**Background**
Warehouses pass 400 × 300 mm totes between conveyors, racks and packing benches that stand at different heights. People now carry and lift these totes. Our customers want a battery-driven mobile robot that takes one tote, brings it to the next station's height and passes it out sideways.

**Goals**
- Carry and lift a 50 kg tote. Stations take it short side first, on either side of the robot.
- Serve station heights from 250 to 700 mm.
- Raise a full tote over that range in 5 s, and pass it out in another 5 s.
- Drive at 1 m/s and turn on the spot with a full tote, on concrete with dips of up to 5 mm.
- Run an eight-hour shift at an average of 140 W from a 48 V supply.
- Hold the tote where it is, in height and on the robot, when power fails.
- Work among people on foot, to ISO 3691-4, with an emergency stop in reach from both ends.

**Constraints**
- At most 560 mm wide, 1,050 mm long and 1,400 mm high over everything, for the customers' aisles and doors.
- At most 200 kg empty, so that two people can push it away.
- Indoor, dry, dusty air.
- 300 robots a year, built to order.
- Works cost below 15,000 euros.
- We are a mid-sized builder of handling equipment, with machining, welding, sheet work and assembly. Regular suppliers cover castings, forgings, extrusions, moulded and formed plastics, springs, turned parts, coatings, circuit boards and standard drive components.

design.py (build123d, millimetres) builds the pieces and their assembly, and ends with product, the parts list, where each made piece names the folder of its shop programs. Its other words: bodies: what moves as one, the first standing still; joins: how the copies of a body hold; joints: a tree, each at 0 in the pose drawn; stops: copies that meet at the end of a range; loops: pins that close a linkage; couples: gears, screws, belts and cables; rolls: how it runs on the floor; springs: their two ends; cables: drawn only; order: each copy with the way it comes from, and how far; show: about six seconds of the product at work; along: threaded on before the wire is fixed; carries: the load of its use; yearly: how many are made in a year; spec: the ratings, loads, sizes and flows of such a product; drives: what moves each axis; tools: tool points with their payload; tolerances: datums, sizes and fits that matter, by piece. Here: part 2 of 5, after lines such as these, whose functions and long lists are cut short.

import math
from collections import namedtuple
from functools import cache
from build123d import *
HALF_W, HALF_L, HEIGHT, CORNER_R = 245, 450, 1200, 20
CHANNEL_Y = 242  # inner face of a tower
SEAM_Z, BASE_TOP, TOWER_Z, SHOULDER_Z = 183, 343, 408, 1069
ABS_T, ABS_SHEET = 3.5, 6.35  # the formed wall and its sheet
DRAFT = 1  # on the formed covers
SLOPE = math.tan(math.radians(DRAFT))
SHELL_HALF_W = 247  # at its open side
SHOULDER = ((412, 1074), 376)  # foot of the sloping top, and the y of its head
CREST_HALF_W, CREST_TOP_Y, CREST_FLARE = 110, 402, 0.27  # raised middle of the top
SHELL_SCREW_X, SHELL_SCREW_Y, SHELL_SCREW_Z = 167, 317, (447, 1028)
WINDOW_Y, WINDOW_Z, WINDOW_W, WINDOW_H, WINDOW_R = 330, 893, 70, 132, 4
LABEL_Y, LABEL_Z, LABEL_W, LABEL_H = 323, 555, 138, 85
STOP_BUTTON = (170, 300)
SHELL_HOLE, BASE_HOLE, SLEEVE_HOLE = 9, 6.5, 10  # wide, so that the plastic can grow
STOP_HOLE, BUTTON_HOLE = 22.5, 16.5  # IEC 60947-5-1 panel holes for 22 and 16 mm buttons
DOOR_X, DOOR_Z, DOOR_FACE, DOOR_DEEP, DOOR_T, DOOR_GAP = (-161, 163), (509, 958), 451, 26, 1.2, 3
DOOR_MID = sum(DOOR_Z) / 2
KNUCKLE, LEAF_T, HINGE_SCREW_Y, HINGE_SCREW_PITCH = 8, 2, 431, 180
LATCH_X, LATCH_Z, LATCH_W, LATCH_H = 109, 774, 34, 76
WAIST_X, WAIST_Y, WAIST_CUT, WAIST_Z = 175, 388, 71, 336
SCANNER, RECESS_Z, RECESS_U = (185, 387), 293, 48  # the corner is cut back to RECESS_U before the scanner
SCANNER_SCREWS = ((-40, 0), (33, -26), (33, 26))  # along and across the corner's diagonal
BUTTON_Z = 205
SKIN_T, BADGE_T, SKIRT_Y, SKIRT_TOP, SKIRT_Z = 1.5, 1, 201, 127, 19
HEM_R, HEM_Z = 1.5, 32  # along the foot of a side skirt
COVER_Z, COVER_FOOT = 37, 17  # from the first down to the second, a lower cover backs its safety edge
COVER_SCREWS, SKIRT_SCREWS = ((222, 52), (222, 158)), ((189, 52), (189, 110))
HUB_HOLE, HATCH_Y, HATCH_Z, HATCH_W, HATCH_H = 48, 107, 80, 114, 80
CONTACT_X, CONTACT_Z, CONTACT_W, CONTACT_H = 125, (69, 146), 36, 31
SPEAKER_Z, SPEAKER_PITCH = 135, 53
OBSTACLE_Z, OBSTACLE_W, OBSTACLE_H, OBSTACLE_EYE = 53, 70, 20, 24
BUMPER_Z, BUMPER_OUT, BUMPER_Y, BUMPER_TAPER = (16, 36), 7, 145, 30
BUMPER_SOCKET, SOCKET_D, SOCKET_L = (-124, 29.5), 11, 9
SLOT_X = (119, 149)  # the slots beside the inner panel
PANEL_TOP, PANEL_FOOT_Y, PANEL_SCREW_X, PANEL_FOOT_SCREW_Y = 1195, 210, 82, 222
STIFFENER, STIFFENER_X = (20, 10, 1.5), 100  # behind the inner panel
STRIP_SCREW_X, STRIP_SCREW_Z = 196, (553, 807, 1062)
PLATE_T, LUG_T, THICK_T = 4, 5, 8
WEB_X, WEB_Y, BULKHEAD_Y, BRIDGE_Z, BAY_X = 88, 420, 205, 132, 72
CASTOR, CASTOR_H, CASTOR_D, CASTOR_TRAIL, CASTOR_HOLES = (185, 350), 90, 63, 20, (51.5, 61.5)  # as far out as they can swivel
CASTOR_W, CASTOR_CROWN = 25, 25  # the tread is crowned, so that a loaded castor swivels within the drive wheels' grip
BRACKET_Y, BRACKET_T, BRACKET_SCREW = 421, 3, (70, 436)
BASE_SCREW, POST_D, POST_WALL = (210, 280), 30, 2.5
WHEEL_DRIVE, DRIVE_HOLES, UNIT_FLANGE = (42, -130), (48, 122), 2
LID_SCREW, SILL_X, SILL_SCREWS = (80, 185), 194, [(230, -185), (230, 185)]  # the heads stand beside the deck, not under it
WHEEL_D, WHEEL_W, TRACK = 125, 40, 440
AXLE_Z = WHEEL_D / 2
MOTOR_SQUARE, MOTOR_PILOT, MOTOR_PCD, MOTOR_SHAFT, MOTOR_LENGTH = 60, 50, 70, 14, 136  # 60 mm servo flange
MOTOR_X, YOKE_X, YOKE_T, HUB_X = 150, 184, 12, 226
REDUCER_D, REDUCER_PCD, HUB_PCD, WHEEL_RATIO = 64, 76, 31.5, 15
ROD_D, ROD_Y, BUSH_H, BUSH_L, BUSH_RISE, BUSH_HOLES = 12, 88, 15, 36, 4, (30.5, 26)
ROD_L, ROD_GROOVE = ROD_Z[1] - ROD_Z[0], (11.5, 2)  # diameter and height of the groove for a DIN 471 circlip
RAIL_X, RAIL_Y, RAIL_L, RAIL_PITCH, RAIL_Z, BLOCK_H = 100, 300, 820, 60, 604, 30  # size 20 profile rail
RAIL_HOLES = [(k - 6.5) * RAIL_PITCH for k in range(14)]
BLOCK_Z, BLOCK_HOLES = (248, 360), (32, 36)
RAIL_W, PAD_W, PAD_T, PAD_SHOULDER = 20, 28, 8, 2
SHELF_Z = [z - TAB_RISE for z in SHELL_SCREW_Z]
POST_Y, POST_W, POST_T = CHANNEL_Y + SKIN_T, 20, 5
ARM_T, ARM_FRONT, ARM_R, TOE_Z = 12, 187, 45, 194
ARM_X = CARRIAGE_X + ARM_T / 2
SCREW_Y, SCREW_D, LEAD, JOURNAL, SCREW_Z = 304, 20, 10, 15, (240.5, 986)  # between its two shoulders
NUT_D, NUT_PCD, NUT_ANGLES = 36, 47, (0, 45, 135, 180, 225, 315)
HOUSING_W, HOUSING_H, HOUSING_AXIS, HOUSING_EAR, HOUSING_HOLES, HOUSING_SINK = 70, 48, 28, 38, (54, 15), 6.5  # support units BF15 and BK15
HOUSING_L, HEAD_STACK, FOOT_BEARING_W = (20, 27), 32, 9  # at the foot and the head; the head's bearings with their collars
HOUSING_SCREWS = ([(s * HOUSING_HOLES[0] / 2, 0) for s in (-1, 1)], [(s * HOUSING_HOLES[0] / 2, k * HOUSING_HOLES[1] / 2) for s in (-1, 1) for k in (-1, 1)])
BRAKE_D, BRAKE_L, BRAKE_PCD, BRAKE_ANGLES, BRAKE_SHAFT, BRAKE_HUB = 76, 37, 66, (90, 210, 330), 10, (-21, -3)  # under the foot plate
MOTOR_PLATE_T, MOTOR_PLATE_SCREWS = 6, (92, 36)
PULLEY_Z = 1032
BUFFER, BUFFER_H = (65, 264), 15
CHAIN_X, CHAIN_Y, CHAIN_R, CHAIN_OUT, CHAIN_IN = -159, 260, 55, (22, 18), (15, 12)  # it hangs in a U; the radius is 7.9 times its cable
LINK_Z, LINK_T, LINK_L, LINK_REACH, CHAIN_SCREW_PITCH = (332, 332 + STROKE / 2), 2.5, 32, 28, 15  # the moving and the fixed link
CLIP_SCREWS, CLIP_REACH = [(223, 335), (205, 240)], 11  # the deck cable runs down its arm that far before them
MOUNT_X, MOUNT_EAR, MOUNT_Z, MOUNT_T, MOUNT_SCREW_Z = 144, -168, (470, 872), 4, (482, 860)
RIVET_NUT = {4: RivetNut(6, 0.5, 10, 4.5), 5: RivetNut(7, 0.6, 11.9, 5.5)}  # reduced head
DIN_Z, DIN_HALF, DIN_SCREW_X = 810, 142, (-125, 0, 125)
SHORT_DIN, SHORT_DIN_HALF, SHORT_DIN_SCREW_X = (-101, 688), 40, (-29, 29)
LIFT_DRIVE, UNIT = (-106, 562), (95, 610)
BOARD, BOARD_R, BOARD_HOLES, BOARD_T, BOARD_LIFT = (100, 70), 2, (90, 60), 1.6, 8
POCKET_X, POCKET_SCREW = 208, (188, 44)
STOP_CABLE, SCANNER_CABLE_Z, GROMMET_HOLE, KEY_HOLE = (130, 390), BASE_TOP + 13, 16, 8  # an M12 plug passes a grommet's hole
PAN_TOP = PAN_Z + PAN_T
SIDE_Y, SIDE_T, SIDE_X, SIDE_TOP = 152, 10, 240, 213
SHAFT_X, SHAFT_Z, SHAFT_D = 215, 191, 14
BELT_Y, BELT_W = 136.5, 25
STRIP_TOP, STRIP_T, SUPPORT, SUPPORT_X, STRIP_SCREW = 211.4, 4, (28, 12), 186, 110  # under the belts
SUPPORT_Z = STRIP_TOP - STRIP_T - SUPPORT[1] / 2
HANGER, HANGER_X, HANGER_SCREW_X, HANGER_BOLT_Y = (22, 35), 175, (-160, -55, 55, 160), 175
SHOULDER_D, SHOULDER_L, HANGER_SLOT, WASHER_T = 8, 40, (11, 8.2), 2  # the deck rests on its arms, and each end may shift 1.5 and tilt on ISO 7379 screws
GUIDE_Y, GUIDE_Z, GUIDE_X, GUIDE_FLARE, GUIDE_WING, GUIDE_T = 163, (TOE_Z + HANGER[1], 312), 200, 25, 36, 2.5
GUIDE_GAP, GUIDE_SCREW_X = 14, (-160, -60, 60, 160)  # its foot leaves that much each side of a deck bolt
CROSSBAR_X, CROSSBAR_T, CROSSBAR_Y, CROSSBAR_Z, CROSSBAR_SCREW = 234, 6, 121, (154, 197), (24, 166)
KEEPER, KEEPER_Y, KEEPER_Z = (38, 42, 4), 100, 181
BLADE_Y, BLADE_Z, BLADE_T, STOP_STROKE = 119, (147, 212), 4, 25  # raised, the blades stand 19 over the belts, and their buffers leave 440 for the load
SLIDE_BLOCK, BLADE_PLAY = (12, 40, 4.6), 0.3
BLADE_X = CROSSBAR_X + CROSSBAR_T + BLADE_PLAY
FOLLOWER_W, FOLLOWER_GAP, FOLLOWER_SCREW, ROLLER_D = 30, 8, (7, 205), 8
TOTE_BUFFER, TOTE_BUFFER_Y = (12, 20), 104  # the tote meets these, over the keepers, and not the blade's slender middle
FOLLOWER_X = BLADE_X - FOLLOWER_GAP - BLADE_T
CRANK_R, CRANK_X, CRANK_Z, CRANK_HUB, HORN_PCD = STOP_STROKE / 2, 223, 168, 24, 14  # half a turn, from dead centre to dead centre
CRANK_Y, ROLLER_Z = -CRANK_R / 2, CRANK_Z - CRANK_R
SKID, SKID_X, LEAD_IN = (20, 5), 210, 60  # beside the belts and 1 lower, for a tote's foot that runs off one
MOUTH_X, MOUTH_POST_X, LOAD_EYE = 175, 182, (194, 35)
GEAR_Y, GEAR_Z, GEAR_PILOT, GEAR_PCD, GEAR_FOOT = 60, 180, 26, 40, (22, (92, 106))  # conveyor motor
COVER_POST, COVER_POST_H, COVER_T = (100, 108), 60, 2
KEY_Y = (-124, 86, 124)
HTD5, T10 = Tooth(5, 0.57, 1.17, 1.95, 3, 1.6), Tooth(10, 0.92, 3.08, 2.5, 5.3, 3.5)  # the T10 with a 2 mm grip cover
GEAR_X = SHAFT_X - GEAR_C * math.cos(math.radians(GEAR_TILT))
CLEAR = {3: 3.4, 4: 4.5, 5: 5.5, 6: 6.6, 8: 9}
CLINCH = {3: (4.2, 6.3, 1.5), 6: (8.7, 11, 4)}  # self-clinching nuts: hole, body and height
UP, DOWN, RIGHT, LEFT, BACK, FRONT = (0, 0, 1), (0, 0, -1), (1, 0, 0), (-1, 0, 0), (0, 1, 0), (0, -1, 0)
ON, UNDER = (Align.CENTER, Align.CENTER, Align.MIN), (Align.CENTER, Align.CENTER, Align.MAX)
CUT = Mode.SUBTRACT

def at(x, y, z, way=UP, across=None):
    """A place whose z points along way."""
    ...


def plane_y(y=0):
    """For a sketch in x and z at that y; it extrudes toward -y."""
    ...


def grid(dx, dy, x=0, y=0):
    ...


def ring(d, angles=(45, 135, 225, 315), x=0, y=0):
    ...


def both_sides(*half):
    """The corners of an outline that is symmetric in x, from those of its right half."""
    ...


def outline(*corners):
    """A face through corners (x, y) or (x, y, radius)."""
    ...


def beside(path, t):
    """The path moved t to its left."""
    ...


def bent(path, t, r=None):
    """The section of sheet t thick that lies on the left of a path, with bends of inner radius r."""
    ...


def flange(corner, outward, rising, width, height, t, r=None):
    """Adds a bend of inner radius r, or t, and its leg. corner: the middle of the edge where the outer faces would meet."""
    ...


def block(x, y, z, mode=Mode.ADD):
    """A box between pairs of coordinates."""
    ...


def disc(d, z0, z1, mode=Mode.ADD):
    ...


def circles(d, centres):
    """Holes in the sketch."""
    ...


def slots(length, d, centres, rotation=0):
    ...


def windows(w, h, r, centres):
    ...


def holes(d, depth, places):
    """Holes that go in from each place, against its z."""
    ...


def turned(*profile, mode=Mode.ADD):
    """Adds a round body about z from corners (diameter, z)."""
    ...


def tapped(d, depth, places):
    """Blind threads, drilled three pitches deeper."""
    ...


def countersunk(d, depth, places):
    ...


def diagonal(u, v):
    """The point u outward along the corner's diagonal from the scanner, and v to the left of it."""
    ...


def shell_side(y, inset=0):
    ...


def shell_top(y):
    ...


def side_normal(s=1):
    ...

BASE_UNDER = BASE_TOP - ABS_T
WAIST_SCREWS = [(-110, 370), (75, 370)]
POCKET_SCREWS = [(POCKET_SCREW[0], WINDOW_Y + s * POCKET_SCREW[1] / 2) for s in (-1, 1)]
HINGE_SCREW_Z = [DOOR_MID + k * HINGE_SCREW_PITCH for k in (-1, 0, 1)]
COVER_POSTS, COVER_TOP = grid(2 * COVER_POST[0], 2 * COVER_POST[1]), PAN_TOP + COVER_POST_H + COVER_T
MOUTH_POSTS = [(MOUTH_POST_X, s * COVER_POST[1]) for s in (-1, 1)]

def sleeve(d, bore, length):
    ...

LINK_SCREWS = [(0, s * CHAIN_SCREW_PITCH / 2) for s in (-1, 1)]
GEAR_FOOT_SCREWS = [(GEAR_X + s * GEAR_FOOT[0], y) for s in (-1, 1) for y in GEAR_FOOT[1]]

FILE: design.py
def make_hanger():
    (w, h), middle = HANGER, HANGER_BOLT_Y - SIDE_Y - SIDE_T
    with BuildPart() as bar:
        with BuildSketch():
            Rectangle(2 * HANGER_X, w, align=(Align.CENTER, Align.MIN))
            slots(*HANGER_SLOT, [(s * ARM_X, middle) for s in (-1, 1)], 90)
        extrude(amount=h)
        holes(CLEAR[5], w, [at(x, w, SUPPORT_Z - TOE_Z, BACK) for x in HANGER_SCREW_X])
        tapped(5, 12, [at(x, middle, h) for x in GUIDE_SCREW_X])
    return bar.part


def make_strip_support():
    w, h = SUPPORT
    with BuildPart() as bar:
        block((-SUPPORT_X, SUPPORT_X), (-w, 0), (-h / 2, h / 2))
        tapped(5, 15, [at(x, 0, 0, BACK) for x in HANGER_SCREW_X])
        holes(4, h, [at(s * STRIP_SCREW, BELT_Y - SIDE_Y, h / 2) for s in (-1, 1)])
    return bar.part


def slide_strip(half, w, t, screw_x):
    """Its face lies on z = 0, and both ends are sawn to a lead-in."""
    with BuildPart() as strip:
        with BuildSketch(plane_y()):
            add(outline(*both_sides((half, -t), (half - t * math.tan(math.radians(LEAD_IN)), 0))))
        extrude(amount=w / 2, both=True)
        countersunk(4, t, [at(s * x, 0, 0) for s in (-1, 1) for x in screw_x])
    return strip.part


def make_wear_strip():
    return slide_strip(SUPPORT_X, BELT_W, STRIP_T, [STRIP_SCREW])


def make_skid():
    return slide_strip(SKID_X, *SKID, [COVER_POST[0], MOUTH_POST_X])


def stepped_shaft(end_d, shoulder, half):
    end = [(SHAFT_D, shoulder), (end_d, shoulder), (end_d, half - 0.5), (end_d - 1, half), (0, half)]
    turned(*end, *[(d, -z) for d, z in reversed(end)])


DRIVE_ENDS = (12, SIDE_Y, SIDE_Y + 8)  # journals for 6001 bearings
IDLER_ENDS = (9.95, BELT_Y - 15.5, SIDE_Y + SIDE_T)


def make_drive_shaft():
    with BuildPart() as shaft:
        stepped_shaft(*DRIVE_ENDS)
        with BuildSketch(Plane.YZ.offset(SHAFT_D / 2 - 3)):  # keyways for DIN 6885 keys 5 x 5 x 20
            with Locations(*[(0, y) for y in KEY_Y]):
                SlotOverall(20, 5, rotation=90)
        extrude(amount=3, mode=CUT)
    return shaft.part


def make_idler_axle():
    with BuildPart() as axle:
        stepped_shaft(*IDLER_ENDS)
        holes(5, 12, [at(6, 0, s * (SIDE_Y + SIDE_T / 2), RIGHT) for s in (-1, 1)])
    return axle.part


def make_gear_bracket():
    with BuildPart() as bracket:
        with BuildSketch(Plane.YZ):
            add(bent([(GEAR_Y, GEAR_Z + 26), (GEAR_Y, PAN_TOP), (GEAR_FOOT[1][1] + 7, PAN_TOP)], BRACKET_T))
        extrude(amount=32, both=True)
        holes(GEAR_PILOT + 0.4, BRACKET_T, [at(0, GEAR_Y, GEAR_Z, FRONT)])
        holes(CLEAR[5], BRACKET_T, [at(x, GEAR_Y, z, FRONT) for x, z in ring(GEAR_PCD, y=GEAR_Z)])
        with BuildSketch(Plane.XY.offset(PAN_TOP)):
            with Locations(*[(x - GEAR_X, y) for x, y in GEAR_FOOT_SCREWS]):
                SlotOverall(11, CLEAR[4])
        extrude(amount=BRACKET_T, mode=CUT)
    return bracket.part


def make_stop_blade():
    """Its two forks ride on the slide blocks, behind the keepers."""
    (foot, top), lip = BLADE_Z, CROSSBAR_Z[1] + 1
    slot, crotch, inner = SLIDE_BLOCK[0] / 2 + BLADE_PLAY, CROSSBAR_Z[1], KEEPER_Y - KEEPER[0] / 2
    fork = [(KEEPER_Y - slot, foot, 2), (KEEPER_Y - slot, crotch), (KEEPER_Y + slot, crotch), (KEEPER_Y + slot, foot, 2)]
    with BuildPart() as blade:
        with BuildSketch(Plane.YZ):
            add(outline(*both_sides((inner, lip, 3), (inner, foot, 2), *fork, (BLADE_Y, foot, 2), (BLADE_Y, top, 4))))
            circles(4, both_sides(FOLLOWER_SCREW, (TOTE_BUFFER_Y, FOLLOWER_SCREW[1])))
        extrude(amount=BLADE_T)
    return blade.part


def make_slide_block():
    """The head of a crossbar screw lies in it, and keeps it upright"""
    w, h, t = SLIDE_BLOCK
    with BuildPart() as slide:
        with BuildSketch():
            with Locations((0, CROSSBAR_Z[1] - h / 2 - KEEPER_Z)):
                Rectangle(w, h)
            circles(CLEAR[5], [(0, 0)])
            circles(8, [(0, CROSSBAR_SCREW[1] - KEEPER_Z)])
        extrude(amount=t)
    return slide.part


def make_stop_follower():
    """Hangs from the blade behind the crossbar; the crank's roller runs in its level slot"""
    half = FOLLOWER_W / 2
    with BuildPart() as follower:
        with BuildSketch(Plane.YZ):
            add(outline(*both_sides((half, ROLLER_Z - ROLLER_D, 4), (half, BLADE_Z[1], 2))))
            circles(CLEAR[4], both_sides(FOLLOWER_SCREW))
            slots(CRANK_R + ROLLER_D + 2, ROLLER_D + BLADE_PLAY, [(0, ROLLER_Z)])
        extrude(amount=BLADE_T)
    return follower.part


HORN_SCREWS = ring(HORN_PCD, (0, 180))


def make_stop_crank():
    with BuildPart() as crank:
        with BuildSketch() as shape:
            Circle(CRANK_HUB / 2)
            with Locations((0, -CRANK_R / 2)):
                SlotCenterToCenter(CRANK_R, 10, rotation=90)
            fillet([v for v in shape.vertices() if abs(v.X) > 4 and -CRANK_R + 0.1 < v.Y < -1], 2)
            circles(4, [(0, -CRANK_R)])
        extrude(amount=BLADE_T)
        countersunk(3, BLADE_T, [at(x, y, BLADE_T) for x, y in HORN_SCREWS])
    return crank.part


def make_keeper():
    w, h, t = KEEPER
    with BuildPart() as keeper:
        with BuildSketch(Plane.YZ):
            with Locations((0, CROSSBAR_Z[1] - h / 2 - KEEPER_Z)):
                RectangleRounded(w, h, 2)
            circles(CLEAR[5], [(0, 0)])
        extrude(amount=t)
    return keeper.part


def make_deck_cover():
    with BuildPart() as cover:
        with BuildSketch():
            RectangleRounded(2 * MOUTH_X - 4, 2 * BLADE_Y, 3)
            circles(CLEAR[4], COVER_POSTS)
        extrude(amount=COVER_T)
    return cover.part


def make_mouth_cover():
    """Guards the shaft; its two lips stand over the crossbar."""
    face, top, notch = CROSSBAR_X + CROSSBAR_T - 1, COVER_TOP, FOLLOWER_W / 2 + 2
    root, floor = face - 2 * COVER_T, FOLLOWER_X - 5
    end, corner = TOTE_BUFFER_Y - TOTE_BUFFER[0] / 2 - 2, BLADE_X - TOTE_BUFFER[1] - 2
    half = [(floor, notch, 2), (root, notch), (root, end), (corner, end, 2), (corner, BLADE_Y, 2), (MOUTH_X, BLADE_Y, 3)]
    with BuildPart() as cover:
        with BuildSketch(Plane.XY.offset(top)):
            add(outline(*half, *((p[0], -p[1], *p[2:]) for p in reversed(half))))
            circles(CLEAR[4], MOUTH_POSTS)
            circles(10, [LOAD_EYE])  # the load sensor looks up through it
        extrude(amount=-COVER_T)
        for s in (-1, 1):
            flange((face, s * (notch + end) / 2, top), RIGHT, DOWN, end - notch, top - CROSSBAR_Z[1] - 0.5, COVER_T)
    return cover.part


def make_load_guide():
    tip = (GUIDE_X + GUIDE_WING * math.cos(math.radians(GUIDE_FLARE)), GUIDE_Y + GUIDE_WING * math.sin(math.radians(GUIDE_FLARE)))
    with BuildPart() as guide:
        with BuildSketch(Plane.XY.offset(GUIDE_Z[0] + 2 * GUIDE_T)):
            add(bent(both_sides((GUIDE_X, GUIDE_Y), tip)[2:] + [(GUIDE_X, GUIDE_Y), tip], GUIDE_T))
        extrude(amount=GUIDE_Z[1] - GUIDE_Z[0] - 2 * GUIDE_T)
        for x0, x1 in ((-HANGER_X, -ARM_X - GUIDE_GAP), (GUIDE_GAP - ARM_X, ARM_X - GUIDE_GAP), (ARM_X + GUIDE_GAP, HANGER_X)):
            flange(((x0 + x1) / 2, GUIDE_Y, GUIDE_Z[0]), DOWN, BACK, x1 - x0, 21, GUIDE_T)
        holes(CLEAR[5], GUIDE_T, [at(x, HANGER_BOLT_Y, GUIDE_Z[0] + GUIDE_T) for x in GUIDE_SCREW_X])
    return guide.part


# ---------------------------------------------------------------- covers
@cache
def tower_body(inset, beyond):
    """The tower's skin, or the room inside it; it runs on past its open side and foot by beyond."""
    front, foot, end = CHANNEL_Y - beyond, TOWER_Z - beyond, HALF_L - inset
    (knee_y, knee_z), head_y = SHOULDER
    edge_r, profile_r = 6 - inset, 8
    with BuildPart() as body:
        with BuildSketch(Plane.XY.offset(foot)):
            add(outline(*both_sides((shell_side(front, inset), front), (shell_side(end, inset), end, CORNER_R - inset))))
        extrude(amount=HEIGHT)
        with BuildSketch(Plane.YZ):
            ledge, knee, head, top = beside([(HALF_L + 20, SHOULDER_Z - 2), (knee_y, knee_z), (head_y, shell_top(head_y)), (front - 20, shell_top(front - 20))], inset)
            add(outline((top[0], foot - 20), (ledge[0], foot - 20), ledge, (*knee, profile_r + inset), (*head, profile_r - inset), top))
        extrude(amount=HALF_L, both=True, mode=Mode.INTERSECT)
        fillet([e for e in body.edges() if e.center().Z > SHOULDER_Z - 10 and e.center().Y > front + 1 and (abs(e.center().X) > 200 or e.center().Y > end - 1)], edge_r)
    root = head_y - 26
    with BuildPart() as crest:
        with BuildSketch(Plane.YZ):
            low, crease, head, top = beside([(HALF_L, SHOULDER_Z - 30), (HALF_L, SHOULDER_Z), (CREST_TOP_Y, shell_top(CREST_TOP_Y)), (root, shell_top(root))], inset)
            add(outline((top[0], low[1]), low, (*crease, 14 - inset), (*head, 14 - inset), top))
        extrude(amount=HALF_W, both=True)
        with BuildSketch(Plane.XY.offset(SHOULDER_Z - 40)):
            add(outline(*both_sides(*[(CREST_HALF_W - inset * math.hypot(1, CREST_FLARE) + (HALF_L - y) * CREST_FLARE, y) for y in (root - 10, HALF_L + 10)])))
        extrude(amount=HEIGHT, mode=Mode.INTERSECT)
        fillet([e for e in crest.edges() if abs(e.center().X) > 90 and e.center().Y > root + 1 and e.center().Z > SHOULDER_Z - 29], 9 - inset)
    return body.part + crest.part


DOOR_OPENING = (DOOR_X[0] - KNUCKLE - 2, DOOR_X[1] + DOOR_GAP, DOOR_Z[0] - DOOR_GAP, DOOR_Z[1] + DOOR_GAP)
SHELL_SCREWS = [at(s * SHELL_SCREW_X, HALF_L, z, BACK) for s in (-1, 1) for z in SHELL_SCREW_Z] + [
    at(s * shell_side(SHELL_SCREW_Y), SHELL_SCREW_Y + ABS_T * SLOPE, z, side_normal(s), UP) for s in (-1, 1) for z in SHELL_SCREW_Z]
STOP_PLACE = at(*STOP_BUTTON, shell_top(STOP_BUTTON[1])) * Rot(-DRAFT, 0, 0)


def make_tower_shell():
    x0, x1, z0, z1 = DOOR_OPENING
    skin, room = tower_body(0, 0), tower_body(ABS_T, 20)
    with BuildPart() as shell:
        add(skin)
        add(room, mode=CUT)
        with BuildSketch(plane_y(HALF_L)):
            with Locations(((x0 + x1) / 2, (z0 + z1) / 2)):
                RectangleRounded(x1 - x0, z1 - z0, 3.5)
        extrude(amount=2 * ABS_T, mode=CUT)
        with BuildSketch(Plane.YZ.offset(SHELL_HALF_W)):
            with Locations((WINDOW_Y, WINDOW_Z)):
                RectangleRounded(WINDOW_W, WINDOW_H, WINDOW_R)
        extrude(amount=-3 * ABS_T, mode=CUT)
        holes(SHELL_HOLE, 2 * ABS_T, [place * Pos(0, 0, 1) for place in SHELL_SCREWS])
        holes(STOP_HOLE, 2 * ABS_T, [STOP_PLACE * Pos(0, 0, 1)])
    return shell.part


@cache
def base_body(inset, beyond):
    """The base cover's skin, or the room inside it."""
    foot, top = SEAM_Z + 1 - beyond, BASE_TOP - inset
    with BuildPart() as body:
        for z in (foot, top):
            less = inset + (z - SEAM_Z) * SLOPE
            with BuildSketch(Plane.XY.offset(z)):
                add(outline(*both_sides((HALF_W - less, CHANNEL_Y - beyond), (HALF_W - less, HALF_L - less, CORNER_R - less))))
        loft(ruled=True)
        with BuildSketch(Plane((*SCANNER, 0), (1, 1, 0), (1, -1, 0))):  # the recess under the scanner
            wall = RECESS_U - inset
            add(outline((wall - 1, BASE_TOP + 5), (wall + 1, RECESS_Z - inset, 3 + inset), (wall + 60, RECESS_Z - inset - 1), (wall + 60, BASE_TOP + 5)))
        extrude(amount=100, both=True, mode=CUT)
        faces = [f for f in body.faces() if f.center().Z > RECESS_Z - inset - 2]
        edges = [e for f in faces for e in f.edges() if e.center().Y > CHANNEL_Y - beyond + 1]
        fillet([e for e in edges if edges.count(e) == 1 or e.center().Z > top - 0.1], 5 - inset)
    return body.part


WAIST_PATH = [(WAIST_X, POST_Y), (WAIST_X, WAIST_Y - WAIST_CUT), (WAIST_X - WAIST_CUT, WAIST_Y), (-WAIST_X, WAIST_Y), (-WAIST_X, POST_Y)]
BASE_OPENING = [(x, y if y > POST_Y + 1 else CHANNEL_Y - 10) for x, y in beside(WAIST_PATH, -1.5)]
WAIST_GROMMET = at(*diagonal((WAIST_X + WAIST_Y - WAIST_CUT - sum(SCANNER)) * math.sqrt(0.5), 0), SCANNER_CABLE_Z, (1, 1, 0), UP)
BASE_SCREWS = [(s * BASE_SCREW[0], BASE_SCREW[1]) for s in (-1, 1)]
BUTTON_PLACE = at(0, HALF_L - (BUTTON_Z - SEAM_Z) * SLOPE, BUTTON_Z) * Rot(DRAFT - 90, 0, 0)


def base_opening():
    return outline(BASE_OPENING[0], *[(*p, 11) for p in BASE_OPENING[1:-1]], BASE_OPENING[-1])


def make_base_cover():
    skin, room, opening = base_body(0, 0), base_body(ABS_T, 20), base_opening()
    with BuildPart() as cover:
        add(skin)
        add(room, mode=CUT)
        with BuildSketch(Plane.XY.offset(BASE_TOP)):
            add(opening)
            with Locations(*BASE_SCREWS):
                Circle(BASE_HOLE / 2)
            with Locations(*[diagonal(*p) for p in SCANNER_SCREWS]):
                Circle(SLEEVE_HOLE / 2)
        extrude(amount=-2 * ABS_T, mode=CUT)
        holes(BUTTON_HOLE, 2 * ABS_T, [BUTTON_PLACE * Pos(0, 0, 1)])
    return cover.part


def lower_cover(front):
    with BuildPart() as cover:
        with BuildSketch(Plane.XY.offset(COVER_FOOT)):
            add(bent(both_sides((HALF_W, BUMPER_Y), (HALF_W, HALF_L)), SKIN_T, CORNER_R - SKIN_T))
        extrude(amount=SEAM_Z - COVER_FOOT)
        block((-HALF_W, HALF_W), (BUMPER_Y, SKIRT_Y + 1), (BUMPER_Z[1], SEAM_Z), CUT)
        holes(CLEAR[5] + 1, SKIN_T, [at(s * HALF_W, y, z, (s, 0, 0)) for s in (-1, 1) for y, z in COVER_SCREWS])
        with BuildSketch(plane_y(HALF_L)):
            with Locations((0, OBSTACLE_Z)):
                SlotOverall(OBSTACLE_W + 2, OBSTACLE_H + 2)
            with Locations(BUMPER_SOCKET):
                Circle(SOCKET_D / 2 + 0.5)
            if front:
                with Locations(*[(CONTACT_X, z) for z in CONTACT_Z]):
                    RectangleRounded(CONTACT_W + 2, CONTACT_H + 2, 3)
                with Locations((0, SPEAKER_Z), *[p for k in range(1, 5) for p in ring(14 * k, range(0, 360, 60 // k), y=SPEAKER_Z)]):
                    Circle(1.25)
        extrude(amount=SKIN_T, mode=CUT)
    return cover.part


def make_front_lower_cover():
    return lower_cover(True)


def make_rear_lower_cover():
    return lower_cover(False)


HATCH_SCREWS = grid(HATCH_W - 12, HATCH_H - 12)


def make_side_skirt():
    root = SKIRT_Z + HEM_R + SKIN_T
    with BuildPart() as skirt:
        with BuildSketch(Plane.YZ):
            add(outline(*both_sides((BUMPER_Y - 1, root), (BUMPER_Y - 1, COVER_Z, 2), (SKIRT_Y, COVER_Z, 1), (SKIRT_Y, SKIRT_TOP, 1))))
            circles(HUB_HOLE, [(0, AXLE_Z)])
            circles(CLEAR[5] + 1, both_sides(*SKIRT_SCREWS))
            windows(HATCH_W - 24, HATCH_H - 24, 6, both_sides((HATCH_Y, HATCH_Z)))
            circles(CLINCH[3][0], [(s * HATCH_Y + y, HATCH_Z + z) for s in (-1, 1) for y, z in HATCH_SCREWS])
        extrude(amount=-SKIN_T)
        with BuildSketch(plane_y()):  # the hem
            with Locations((HEM_R, root)):
                Circle(HEM_R + SKIN_T)
                Circle(HEM_R, mode=CUT)
                Rectangle(HEM_Z, HEM_Z, align=(Align.CENTER, Align.MIN), mode=CUT)
            with Locations((2 * HEM_R, root)):
                Rectangle(SKIN_T, HEM_Z - root, align=(Align.MIN, Align.MIN))
        extrude(amount=BUMPER_Y - 1, both=True)
    return skirt.part


def make_sill():
    """Closes the chassis over the side skirt."""
    top = BRIDGE_Z + PLATE_T + SKIN_T
    with BuildPart() as sill:
        with BuildSketch(plane_y()):
            add(bent([(HALF_W, SKIRT_TOP + 0.5), (HALF_W, top), (SILL_X, top)], SKIN_T))
        extrude(amount=SKIRT_Y, both=True)
        holes(CLEAR[4] + 1, SKIN_T, [at(x, y, top) for x, y in SILL_SCREWS])
    return sill.part


def make_side_hatch():
    with BuildPart() as hatch:
        with BuildSketch(Plane.YZ):
            RectangleRounded(HATCH_W, HATCH_H, 2)
            circles(CLEAR[3], HATCH_SCREWS)
        extrude(amount=BADGE_T)
    return hatch.part


def make_waist():
    top = SHELF_Z[0]
    with BuildPart() as waist:
        with BuildSketch(Plane.XY.offset(WAIST_Z)):
            add(bent(WAIST_PATH, SKIN_T, 12))
        extrude(amount=top - 2 * SKIN_T - WAIST_Z)
        for x, _ in WAIST_SCREWS:
            flange((x, WAIST_Y, top), UP, FRONT, 24, 26, SKIN_T)
        holes(CLEAR[3], SKIN_T, [at(x, y, top) for x, y in WAIST_SCREWS])
        holes(GROMMET_HOLE, SKIN_T, [WAIST_GROMMET])
    return waist.part


def panel_foot(x0, x1, screws):
    flange(((x0 + x1) / 2, POST_Y, SEAM_Z), DOWN, FRONT, x1 - x0, POST_Y - PANEL_FOOT_Y, SKIN_T)
    holes(CLEAR[4] + 1, SKIN_T, [at(x, PANEL_FOOT_SCREW_Y, SEAM_Z + SKIN_T) for x in screws])


PANEL_MID, PANEL_LIP = (SEAM_Z + PANEL_TOP) / 2, PANEL_TOP - SEAM_Z - 56


def make_panel_stiffener():
    """Keeps a hand from pressing the panel into the carriage's way"""
    w, deep, wall = STIFFENER
    with BuildPart() as tube:
        Box(w, deep, PANEL_LIP)
        Box(w - 2 * wall, deep - 2 * wall, PANEL_LIP, mode=CUT)
    return tube.part


def make_inner_panel():
    flat, low = SLOT_X[0] - 2 * SKIN_T, SEAM_Z + 2 * SKIN_T
    with BuildPart() as panel:
        block((-flat, flat), (CHANNEL_Y, POST_Y), (low, PANEL_TOP))
        for s in (-1, 1):  # lips
            flange((s * SLOT_X[0], CHANNEL_Y, PANEL_MID), (s, 0, 0), BACK, PANEL_LIP, 11, SKIN_T)
        panel_foot(-flat, flat, (-PANEL_SCREW_X, PANEL_SCREW_X))
        holes(CLEAR[4] + 1, SKIN_T, [at(s * PANEL_SCREW_X, CHANNEL_Y, PANEL_TOP - POST_W / 2, FRONT) for s in (-1, 1)])
    return panel.part


def make_slot_plate():
    """Closes the head of a slot."""
    with BuildPart() as plate:
        with BuildSketch():
            RectangleRounded(SLOT_X[1] - SLOT_X[0] - 2, POST_W, 1)
            circles(CLEAR[4], [(0, 0)])
        extrude(amount=SKIN_T)
    return plate.part


def make_right_edge_strip():
    low, base_edge, shell_edge = SEAM_Z + 2 * SKIN_T, HALF_W - ABS_T - 4, SHELL_HALF_W - ABS_T - 1
    with BuildPart() as strip:
        with BuildSketch(plane_y(POST_Y)):
            add(outline((SLOT_X[1], low), (base_edge, low), (base_edge, BASE_UNDER - 1, 3), (WAIST_X, BASE_UNDER - 1, 2), (WAIST_X, TOWER_Z, 2), (shell_edge, TOWER_Z, 1), (shell_edge, PANEL_TOP, 3), (SLOT_X[1], PANEL_TOP, 1)))
            circles(CLEAR[4] + 1, [(STRIP_SCREW_X, z) for z in STRIP_SCREW_Z])
        extrude(amount=SKIN_T)
        panel_foot(SLOT_X[1], base_edge, [STRIP_SCREW_X])
    return strip.part


def make_left_edge_strip():
    with BuildPart() as strip:
        add(make_right_edge_strip())
        mirror(about=Plane.YZ, mode=Mode.REPLACE)
    return strip.part


def make_door():
    (x0, x1), (z0, z1), bend = DOOR_X, DOOR_Z, 2 * DOOR_T
    with BuildPart() as door:
        block((x0 + bend, x1 - bend), (DOOR_FACE - DOOR_T, DOOR_FACE), (z0 + bend, z1 - bend))
        for x, way in ((x0, LEFT), (x1, RIGHT)):
            flange((x, DOOR_FACE, DOOR_MID), way, FRONT, z1 - z0 - 2 * bend - 1, DOOR_DEEP, DOOR_T)
        for z, way in ((z0, DOWN), (z1, UP)):
            flange(((x0 + x1) / 2, DOOR_FACE, z), way, FRONT, x1 - x0 - 2 * bend - 1, DOOR_DEEP / 2, DOOR_T)
        block((LATCH_X - 14.2, LATCH_X + 14.2), (DOOR_FACE - DOOR_T, DOOR_FACE), (LATCH_Z - 34.2, LATCH_Z + 34.2), CUT)  # the latch's cut-out
        holes(CLEAR[4], DOOR_T, [at(x0, HINGE_SCREW_Y, z, LEFT) for z in HINGE_SCREW_Z])
    return door.part


def pane(w, h, t, r):
    with BuildPart() as sheet:
        with BuildSketch():
            RectangleRounded(w, h, r)
        extrude(amount=t)
    return sheet.part


def make_camera_window():
    return pane(WINDOW_W + 20, WINDOW_H + 20, SKIN_T, 6)


def make_name_plate():
    return pane(LABEL_W, LABEL_H, BADGE_T, 4)


CAMERA_Z = WINDOW_Z - 44


def make_camera_pocket():
    half, low, top = WINDOW_W / 2 + 4, WINDOW_Z - WINDOW_H / 2 - 8, SHELF_Z[1]
    flat = half - 2 * SKIN_T
    with BuildPart() as pocket:
        block((POCKET_X, POCKET_X + SKIN_T), (-flat, flat), (low, top - 2 * SKIN_T))
        for s in (-1, 1):
            flange((POCKET_X, s * half, WINDOW_Z), (0, s, 0), RIGHT, WINDOW_H + 16, 28, SKIN_T)
        flange((POCKET_X + SKIN_T, 0, top), UP, LEFT, 2 * flat, 31, SKIN_T)
        holes(CLEAR[3], SKIN_T, [at(x, y - WINDOW_Y, top) for x, y in POCKET_SCREWS])
        holes(CLEAR[3], SKIN_T, [at(POCKET_X, s * 15, CAMERA_Z, LEFT) for s in (-1, 1)])
        holes(12, SKIN_T, [at(POCKET_X, 0, CAMERA_Z, LEFT)])
    return pocket.part


def make_scanner_plate():
    """Stands on three steel sleeves, under which shims level the scan."""
    with BuildPart() as plate:
        with BuildSketch():
            with Locations((-5, 0)):
                RectangleRounded(94, 70, 6)
            circles(CLEAR[5], SCANNER_SCREWS)
        extrude(amount=MOTOR_PLATE_T)
        countersunk(4, MOTOR_PLATE_T, [at(0, s * 20, 0, DOWN) for s in (-1, 1)])
    return plate.part


# ---------------------------------------------------------------- electrics
LIFT_DRIVE_SCREWS = grid(*DRIVE_HOLES, *LIFT_DRIVE)
UNIT_SCREWS = grid(70, 164, *UNIT)
DIN_SCREWS = [(x, DIN_Z) for x in DIN_SCREW_X] + [(SHORT_DIN[0] + x, SHORT_DIN[1]) for x in SHORT_DIN_SCREW_X]


def make_mounting_plate():
    low, high = LINK_Z[1] - LINK_L / 2, LINK_Z[1] + LINK_L / 2
    ear = [(-MOUNT_X, high, 3), (MOUNT_EAR, high, 3), (MOUNT_EAR, low, 3), (-MOUNT_X, low, 3)]  # for the chain's fixed link
    with BuildPart() as plate:
        with BuildSketch(plane_y(MOUNT_T)):
            add(outline((-MOUNT_X, MOUNT_Z[0], 5), (MOUNT_X, MOUNT_Z[0], 5), (MOUNT_X, MOUNT_Z[1], 5), (-MOUNT_X, MOUNT_Z[1], 5), *ear))
            circles(CLEAR[5] + 1, [(s * RAIL_X, z) for s in (-1, 1) for z in MOUNT_SCREW_Z])
            circles(4, DIN_SCREWS + LIFT_DRIVE_SCREWS + UNIT_SCREWS + [(CHAIN_X, LINK_Z[1] + z) for _, z in LINK_SCREWS])
        extrude(amount=MOUNT_T)
    return plate.part


def make_io_board():
    with BuildPart() as board:
        with BuildSketch():
            RectangleRounded(*BOARD, BOARD_R)
            circles(3.2, grid(*BOARD_HOLES))
        extrude(amount=BOARD_T)
    return board.part


# ---------------------------------------------------------------- bought: screws and small parts
HEADS = {  # head diameter, head height and key, by standard and thread
    "ISO4762": {4: (7, 4, 3), 5: (8.5, 5, 4), 6: (10, 6, 5), 8: (13, 8, 6)},
    "ISO7380": {3: (5.7, 1.65, 2), 4: (7.6, 2.2, 2.5), 5: (9.5, 2.75, 3), 6: (10.5, 3.3, 4)},
    "ISO10642": {3: (6.72, 1.86, 2), 4: (8.96, 2.48, 2.5), 5: (11.2, 3.1, 3)},
}


def hexagon(across, z0, z1, mode=Mode.ADD):
    with BuildSketch(Plane.XY.offset(z0)) as shape:
        RegularPolygon(across / 2, 6, major_radius=False)
    extrude(shape.sketch, amount=z1 - z0, mode=mode)


@cache
def make_screw(standard, d, length):
    across, high, key = HEADS[standard][d]
    head = {"ISO4762": [(d, 0), (across, 0), (across, high - 0.1 * d), (across - 0.2 * d, high), (0, high)],
            "ISO7380": [(d, 0), (across, 0), (across, 0.15 * high), (0.8 * across, 0.65 * high), (1.3 * key, high), (0, high)],
            "ISO10642": [(d, -high), (across, 0), (0, 0)]}[standard]
    top = head[-1][1]
    with BuildPart() as screw:
        turned((0, -length), (d - 1.2, -length), (d, 0.6 - length), *head)
        hexagon(key, top - 0.55 * high, top, CUT)
    return screw.part


SHOULDER_THREAD = 11


def make_deck_bolt():
    """ISO 7379; its shoulder stands on z = 0"""
    with BuildPart() as bolt:
        turned((0, -SHOULDER_THREAD), (4.8, -SHOULDER_THREAD), (6, 0.6 - SHOULDER_THREAD), (6, 0), (SHOULDER_D, 0), (SHOULDER_D, SHOULDER_L), (13, SHOULDER_L), (13, SHOULDER_L + 5), (12, SHOULDER_L + 5.5), (0, SHOULDER_L + 5.5))
        hexagon(4, SHOULDER_L + 2.2, SHOULDER_L + 5.5, CUT)
    return bolt.part


def make_shell_washer():
    return sleeve(15, 6.4, 1.6)


def dowel(d, length, lead):
    with BuildPart() as pin:
        turned((0, 0), (d - 2 * lead, 0), (d, lead), (d, length - lead), (d - 2 * lead, length), (0, length))
    return pin.part


def clinch_nut(d):
    shank, body, high = CLINCH[d]
    with BuildPart() as nut:
        turned((d, -0.9), (shank, -0.9), (shank, 0), (body, 0), (body, high), (d, high))
    return nut.part


def rivet_nut(d):
    """Drawn before its neck is folded"""
    hole, head_t, length, threaded = RIVET_NUT[d]
    with BuildPart() as nut:
        turned((d, -length), (hole - 0.1, -length), (hole - 0.1, 0), (hole + 0.9, 0), (hole + 0.9, head_t), (d + 0.65, head_t), (d + 0.65, threaded - length), (d, threaded - length))
    return nut.part


def edge_trim(w, h, r, t):
    """Lines a cable way through a plate t thick that lies on z = 0"""
    with BuildPart() as trim:
        for z in (-1, t):
            with BuildSketch(Plane.XY.offset(z)):
                RectangleRounded(w + 5, h + 5, r + 2.5)
            extrude(amount=1)
        with BuildSketch():
            RectangleRounded(w, h, r)
        extrude(amount=t)
        with BuildSketch(Plane.XY.offset(-1)):
            RectangleRounded(w - 3, h - 3, r - 1.5)
        extrude(amount=t + 2, mode=CUT)
    return trim.part


def make_cable_clip():
    """Its screw stands on the origin, and the cable runs along x"""
    with BuildPart() as clip:
        block((-5, 5), (-5, CLIP_REACH), (0, 1))
        with Locations(at(0, CLIP_REACH, 4.6, RIGHT)):
            Cylinder(4.5, 10)
            Cylinder(3.5, 10, mode=CUT)
        disc(CLEAR[4], 0, 1, CUT)
    return clip.part


def make_key():
    with BuildPart() as key:
        with BuildSketch(Plane.YZ):
            SlotOverall(20, 5, rotation=90)
        extrude(amount=5)
    return key.part


def standoff(d, across, length):
    with BuildPart() as post:
        hexagon(across, 0, length)
        disc(d, -6, 0)
        disc(d, length - 6, length, CUT)
    return post.part


def grommet(t, bore):
    """In a sheet t thick that lies under z = 0"""
    d = GROMMET_HOLE
    with BuildPart() as bush:
        turned((bore, 1.5), (d + 1, 1.5), (d + 2.5, 0), (d, 0), (d, -t), (d + 2.5, -t), (d + 1, -t - 1.5), (bore, -t - 1.5))
    return bush.part


PLUG_NOSE, PLUG_LEAD = 6, (22, 0, 13)


def make_lead_plug():
    """Angled M8 plug, IEC 61076-2-104; its socket's face lies on z = 0"""
    with BuildPart() as plug:
        turned((0, -PLUG_NOSE), (8, -PLUG_NOSE), (8, 0), (10, 0), (10, 17), (8, 18), (0, 18))
        with Locations(at(0, 0, PLUG_LEAD[2], RIGHT)):
            Cylinder(3.8, PLUG_LEAD[0], align=ON)
    return plug.part


def socket(place):
    holes(8, PLUG_NOSE + 1, [place])


def make_buffer():
    with BuildPart() as buffer:
        turned((0, -THICK_T), (6, -THICK_T), (6, 0), (20, 0), (20, 3), (16, BUFFER_H), (0, BUFFER_H))
    return buffer.part


def make_tote_buffer():
    d, h = TOTE_BUFFER
    with BuildPart() as buffer:
        turned((0, -BLADE_T), (4, -BLADE_T), (4, 0), (d, 0), (d, h - 1), (d - 2, h), (0, h))
    return buffer.part


def bearing_rings(bore, outside, width):
    split = bore + 0.32 * (outside - bore)
    return sleeve(split, bore, width), sleeve(outside, split + 0.1, width)


# ---------------------------------------------------------------- bought: wheels and drives
def make_castor_plate():
    with BuildPart() as plate:
        with BuildSketch():
            RectangleRounded(67, 77, 6)
            circles(8.2, grid(*CASTOR_HOLES))
        extrude(amount=-2.5)
        turned((0, -2.5), (36, -2.5), (46, -6.9), (10, -6.9), (10, -14.1), (15, -14.1), (12, -16.5), (0, -16.5))
    return plate.part

def make_castor_fork():
    axle = CASTOR_D / 2 - CASTOR_H
    with BuildPart() as fork:
        with BuildSketch(Plane.YZ):
            add(outline((-25, -11.5), (-25, -20), (CASTOR_TRAIL - 6, axle - 11, 8), (CASTOR_TRAIL + 12, axle - 11, 8), (25, -11.5)))
        extrude(amount=18.5, both=True)
        block((-16, 16), (-CASTOR_D, CASTOR_D), (-CASTOR_H, -14), CUT)
        turned((0, -7), (46, -7), (50, -11.5), (0, -11.5))
        disc(10.2, -14, 0, CUT)
        with Locations(at(0, CASTOR_TRAIL, axle, RIGHT)):
            Cylinder(4, 37)
    return fork.part


def make_castor_wheel():
    with BuildPart() as wheel:
        with BuildSketch(Plane.XZ) as section:
            with Locations((CASTOR_D / 2 - CASTOR_CROWN, 0)):
                Circle(CASTOR_CROWN)
            Rectangle(CASTOR_D, CASTOR_W, align=(Align.MIN, Align.CENTER), mode=Mode.INTERSECT)
            fillet(section.vertices().group_by(Axis.X)[1], 2)
        revolve(axis=Axis.Z)
        Cylinder(9, 31.6)
        Hole(4.05)
    return wheel.part


HUB_FACE = TRACK / 2 + WHEEL_W / 2 - HUB_X


def make_wheel_tyre():
    with BuildPart() as tyre:
        disc(WHEEL_D, HUB_FACE - WHEEL_W, HUB_FACE)
        fillet(tyre.edges().filter_by(GeomType.CIRCLE), 4)
        Hole(WHEEL_D / 2 - 12)
    return tyre.part


def make_wheel_hub():
    rim, back = WHEEL_D - 24, HUB_FACE - WHEEL_W
    with BuildPart() as hub:
        turned((20.04, 0), (rim - 14, 0), (rim - 10, back), (rim, back), (rim, HUB_FACE), (rim - 10, HUB_FACE), (rim - 14, 8), (20.04, 8))
        holes(CLEAR[5], 8, [at(x, y, 8) for x, y in ring(HUB_PCD)])
    return hub.part


def make_servo_stator():
    """60 mm servo motor; its flange lies on z = 0."""
    with BuildPart() as motor:
        with BuildSketch():
            RectangleRounded(MOTOR_SQUARE, MOTOR_SQUARE, 4)
            circles(CLEAR[5], ring(MOTOR_PCD))
        extrude(amount=-8)
        turned((0, 3), (MOTOR_PILOT, 3), (MOTOR_PILOT, -8), (MOTOR_SQUARE, -8), (MOTOR_SQUARE, -72), (0, -72))
        turned((0, 3), (MOTOR_SHAFT + 0.1, 3), (MOTOR_SHAFT + 0.1, -13.9), (34, -13.9), (34, -62.1), (10.1, -62.1), (10.1, -72), (0, -72), mode=CUT)
    return motor.part


def shaft_key(d, width, z0, z1):
    block((d / 2 - 1, d / 2 + 0.4 * width), (-width / 2, width / 2), (z0, z1))


MOTOR_BRAKE_L = 36


def servo_rotor(tail):
    with BuildPart() as rotor:
        turned((0, 30), (MOTOR_SHAFT - 1, 30), (MOTOR_SHAFT, 29.5), (MOTOR_SHAFT, -14), (33, -14), (33, -62), (10, -62), (10, -tail), (0, -tail))
        shaft_key(MOTOR_SHAFT, 5, 8, 28)
    return rotor.part


def make_wheel_rotor():
    return servo_rotor(120)


def make_lift_rotor():
    return servo_rotor(120 - MOTOR_BRAKE_L)


def make_servo_brake():
    with BuildPart() as brake:
        turned((10.4, -72), (58, -72), (58, -106), (54, -108), (10.4, -108))
    return brake.part


ENCODER_SOCKET = (MOTOR_SQUARE / 2, 0, -122)


def make_servo_encoder():
    with BuildPart() as encoder:
        turned((10.4, -108), (44, -108), (44, 2 - MOTOR_LENGTH), (40, -MOTOR_LENGTH), (0, -MOTOR_LENGTH), (0, -122), (10.4, -122))
        with Locations(at(*ENCODER_SOCKET, RIGHT)):
            Cylinder(7, 10, align=UNDER)
    return encoder.part


REDUCER_SEAT, REDUCER_OUT, SUN_SCREW_Z = YOKE_X - MOTOR_X, HUB_X - MOTOR_X, 18


def make_reducer_housing():
    nose = REDUCER_OUT - 4
    with BuildPart() as housing:
        with BuildSketch():
            RectangleRounded(MOTOR_SQUARE, MOTOR_SQUARE, 4)
        extrude(amount=REDUCER_SEAT - 6)
        disc(86, REDUCER_SEAT - 6, REDUCER_SEAT)
        disc(REDUCER_D - 0.04, REDUCER_SEAT, nose)
        turned((0, 0), (MOTOR_PILOT + 0.04, 0), (MOTOR_PILOT + 0.04, 4), (36, 4), (36, 45.9), (52, 45.9), (52, nose - 2), (44.1, nose - 2), (44.1, nose), (0, nose), mode=CUT)
        holes(CLEAR[5], 6, [at(x, y, REDUCER_SEAT) for x, y in ring(REDUCER_PCD, (0, 90, 180, 270))])
        holes(5, 10, [at(x, y, 0, DOWN) for x, y in ring(MOTOR_PCD)])
        holes(6, 15, [at(MOTOR_SQUARE / 2, 0, SUN_SCREW_Z, RIGHT)])  # for the key
    return housing.part


def keyed_bore(d, width, z0, z1):
    disc(d + 0.04, z0, z1, CUT)
    block((0, d / 2 + 0.4 * width + 0.2), (-width / 2, width / 2), (z0, z1), CUT)


def make_reducer_sun():
    with BuildPart() as sun:
        turned((0, 6), (30, 6), (30, 34), (12, 34), (12, 59), (0, 59))
        keyed_bore(MOTOR_SHAFT, 5, 6, 31)
        holes(4, 15, [at(15, 0, SUN_SCREW_Z, RIGHT)])
    return sun.part


def make_reducer_output():
    with BuildPart() as carrier:
        turned((12.2, 46), (51.9, 46), (51.9, REDUCER_OUT - 6.1), (44, REDUCER_OUT - 6.1), (44, REDUCER_OUT), (20, REDUCER_OUT), (20, REDUCER_OUT + 4), (0, REDUCER_OUT + 4), (0, 60), (12.2, 60))
        holes(5, 10, [at(x, y, REDUCER_OUT) for x, y in ring(HUB_PCD)])
    return carrier.part


def make_guide_rod():
    d, z = ROD_GROOVE
    with BuildPart() as rod:
        turned((0, 0), (ROD_D - 1, 0), (ROD_D, 0.5), (ROD_D, z), (d, z), (d, z + 1.1), (ROD_D, z + 1.1), (ROD_D, ROD_L - 0.5), (ROD_D - 1, ROD_L), (0, ROD_L))
        holes(5, 14, [at(0, 0, ROD_L), at(0, 0, 0, DOWN)])
    return rod.part


def make_slide_bush():
    """Lined, not on balls: it bears the drive's reaction, 9.6 N m at the peak, as a tilting moment."""
    with BuildPart() as bush:
        with BuildSketch():
            add(outline((-BUSH_H, -21), (9, -21), (13, -12), (13, 12), (9, 21), (-BUSH_H, 21)))
            circles(ROD_D + 0.04, [(0, 0)])
        extrude(amount=BUSH_L / 2, both=True)
        holes(5, 10, [at(-BUSH_H, y, z, LEFT) for y, z in grid(*BUSH_HOLES)])
    return bush.part


# ---------------------------------------------------------------- bought: lift
def rail_section(play):
    w, waist = RAIL_W / 2 + play, 7.3 + play
    return outline(*both_sides((w, -play), (w, 8), (waist, 10), (waist, 12), (w, 14), (w, 16.6 + play), (w - 0.9, 17.5 + play)))


def make_rail():
    with BuildPart() as rail:
        with BuildSketch(Plane.YZ):
            add(rail_section(0))
        extrude(amount=RAIL_L / 2, both=True)
        with Locations(*[(x, 0, 17.5) for x in RAIL_HOLES]):
            CounterBoreHole(3, 4.75, 8.5)
    return rail.part


def make_rail_block():
    with BuildPart() as carriage:
        block((-25.25, 25.25), (-22, 22), (4.6, BLOCK_H))
        block((-38.75, 38.75), (-21.3, 21.3), (4.6, BLOCK_H - 1.3))
        with BuildSketch(Plane.YZ):
            add(rail_section(0.08))
        extrude(amount=40, both=True, mode=CUT)
        holes(5, 6, [at(x, y, BLOCK_H) for y, x in grid(*BLOCK_HOLES)])
    return carriage.part


SCREW_FOOT, SCREW_SEAT, SCREW_END = SCREW_Z[0] - SCREW_Z[1], PULLEY_Z - SCREW_Z[1], SEAM_Z + BRAKE_HUB[0] - SCREW_Z[1]


def make_ball_screw():
    """Its upper shoulder lies on z = 0."""
    groove, journal = SCREW_FOOT - FOOT_BEARING_W, SCREW_FOOT - 13
    with BuildPart() as screw:
        turned((0, SCREW_SEAT + 28), (11, SCREW_SEAT + 28), (12, SCREW_SEAT + 27.5), (12, SCREW_SEAT), (JOURNAL - 1, SCREW_SEAT), (JOURNAL, SCREW_SEAT - 0.5), (JOURNAL, 0), (SCREW_D, 0),
               (SCREW_D, SCREW_FOOT), (JOURNAL, SCREW_FOOT), (JOURNAL, groove), (14.3, groove), (14.3, groove - 1.1), (JOURNAL, groove - 1.1), (JOURNAL, journal + 0.5), (JOURNAL - 1, journal),
               (BRAKE_SHAFT, journal), (BRAKE_SHAFT, SCREW_END + 0.5), (BRAKE_SHAFT - 1, SCREW_END), (0, SCREW_END))
        shaft_key(12, 4, SCREW_SEAT + 1, SCREW_SEAT + 21)
        shaft_key(BRAKE_SHAFT, 3, SCREW_END + 2, SCREW_END + 16)
    return screw.part


def housing_block(k):
    """Adds the block of a support unit; its foot lies on z = 0, and the screw runs along y."""
    with BuildSketch(plane_y()) as section:
        add(outline(*both_sides((HOUSING_W / 2, 0), (HOUSING_W / 2, HOUSING_EAR, 1), (20, HOUSING_EAR), (20, HOUSING_H, 1))))
    extrude(section.sketch, amount=HOUSING_L[k] / 2, both=True)
    with Locations(*[(x, y, HOUSING_EAR) for x, y in HOUSING_SCREWS[k]]):
        CounterBoreHole(CLEAR[6] / 2, 5.5, HOUSING_SINK)


def make_foot_housing():
    """The bearing's outer ring floats in the plain bore; it is drawn as one with the block"""
    outer_ring = bearing_rings(JOURNAL, 32, FOOT_BEARING_W)[1]
    with BuildPart() as housing:
        housing_block(0)
        holes(32, HOUSING_L[0], [at(0, HOUSING_L[0] / 2, HOUSING_AXIS, BACK)])
        chamfer([e for e in housing.edges().filter_by(GeomType.CIRCLE) if e.radius == 16], 0.5)
        with Locations(at(0, -FOOT_BEARING_W / 2, HOUSING_AXIS, BACK)):
            add(outer_ring)
    return housing.part


def make_head_housing():
    """With the outer rings and the seals"""
    with BuildPart() as housing:
        housing_block(1)
        with Locations(at(0, 0, HOUSING_AXIS, BACK)):
            Cylinder(10.05, HOUSING_L[1], mode=CUT)
            Cylinder(12.05, 18.1, mode=CUT)
    return housing.part


def make_head_rings():
    """Both inner rings between their collars"""
    low, high = HEAD_STACK / 2 - 9, HEAD_STACK / 2 + 9
    with BuildPart() as rings:
        turned((JOURNAL, 0), (20, 0), (20, low), (24, low), (24, high), (20, high), (20, HEAD_STACK), (JOURNAL, HEAD_STACK))
    return rings.part


def make_screw_brake():
    """Flange, armature and magnet; the flange lies against z = 0."""
    with BuildPart() as brake:
        turned((24, 0), (BRAKE_D, 0), (BRAKE_D, -BRAKE_L), (24, -BRAKE_L), (24, -11.1), (54, -11.1), (54, -3.9), (24, -3.9))
        holes(CLEAR[4], BRAKE_L, [at(x, y, 0) for x, y in ring(BRAKE_PCD, BRAKE_ANGLES)])
    return brake.part


def make_brake_disc():
    with BuildPart() as rotor:
        disc(22, *BRAKE_HUB)
        disc(52, -11, -4)
        keyed_bore(BRAKE_SHAFT, 3, *BRAKE_HUB)
    return rotor.part


def make_ball_nut():
    with BuildPart() as nut:
        with BuildSketch():
            Circle(29)
            Rectangle(58, 44, mode=Mode.INTERSECT)
            circles(CLEAR[6], ring(NUT_PCD, NUT_ANGLES))
        extrude(amount=10)
        disc(NUT_D - 0.04, -54, 0)
        Hole(SCREW_D / 2)
    return nut.part


def make_lock_nut():
    with BuildPart() as nut:
        turned((JOURNAL, 0), (20, 0), (20, 1), (25, 1), (25, 10), (JOURNAL, 10))
        with Locations((0, 0, 1)), PolarLocations(12.5, 4):
            Box(4, 4, 9, align=ON, mode=CUT)
    return nut.part


def circlip(groove, outside):
    with BuildPart() as clip:
        add(sleeve(outside, groove, 1))
        block((0, outside), (-1, 1), (0, 1), CUT)
    return clip.part


def pulley(tooth, teeth, face, hub_d, hub_l, bore, key):
    """The hub's end lies on z = 0; keyway, set screw and one groove point along x."""
    tip, rim = teeth * tooth.pitch / math.tau - tooth.land, 1.5 if tooth is HTD5 else 1
    with BuildPart() as wheel:
        with BuildSketch(Plane.XY.offset(hub_l + rim)):
            Circle(tip)
            with PolarLocations(tip, teeth):
                add(outline(*[(x, s * (w + 0.4) / 2) for x, w, s in ((0.2, tooth.root, -1), (0.2, tooth.root, 1), (-tooth.depth - 0.2, tooth.tip, 1), (-tooth.depth - 0.2, tooth.tip, -1))]), mode=CUT)
        extrude(amount=face)
        for z in (hub_l, hub_l + rim + face):
            disc(2 * tip + 2 * rim + 1, z, z + rim)
        if bore:
            disc(hub_d, 0, hub_l)
            keyed_bore(bore, key, 0, hub_l + 2 * rim + face)
            holes(4, hub_d / 2, [at(hub_d / 2, 0, hub_l / 2, RIGHT)])
    return wheel.part


PULLEYS = {"small": (HTD5, 20, 17, 28, 8, MOTOR_SHAFT, 5), "screw": (HTD5, 40, 17, 40, 8, 12, 4), "deck": (T10, 15, BELT_W + 1, 30, 10, SHAFT_D, 5)}


def pulley_middle(kind):
    tooth, _, face, _, hub_l, _, _ = PULLEYS[kind]
    return hub_l + (1.5 if tooth is HTD5 else 1) + face / 2


def key_top(kind):
    """Where a hub's set screw bears on the key, as x and z."""
    hub_l, bore, key = PULLEYS[kind][4:] if kind in PULLEYS else (2 * SUN_SCREW_Z, MOTOR_SHAFT, 5)
    return bore / 2 + 0.4 * key, hub_l / 2


def set_screw(kind):
    x, z = key_top(kind)
    with BuildPart() as screw:
        with Locations(at(x, 0, z, RIGHT)):
            Cylinder(2, 5, align=ON)
    return screw.part


def make_idler():
    with BuildPart() as idler:
        add(pulley(T10, 15, BELT_W + 1, 0, 0, 0, 0))
        turned((0, 0), (17.1, 0), (17.1, 4), (22.1, 4), (22.1, BELT_W - 1), (17.1, BELT_W - 1), (17.1, BELT_W + 3), (0, BELT_W + 3), mode=CUT)
    return idler.part


def make_idler_core():
    end = SIDE_Y - IDLER_ENDS[1] - 1.7
    with BuildPart() as core:
        turned((10, -1.5), (17, -1.5), (17, 4.1), (22, 4.1), (22, BELT_W - 1.1), (17, BELT_W - 1.1), (17, end), (10, end))
    return core.part
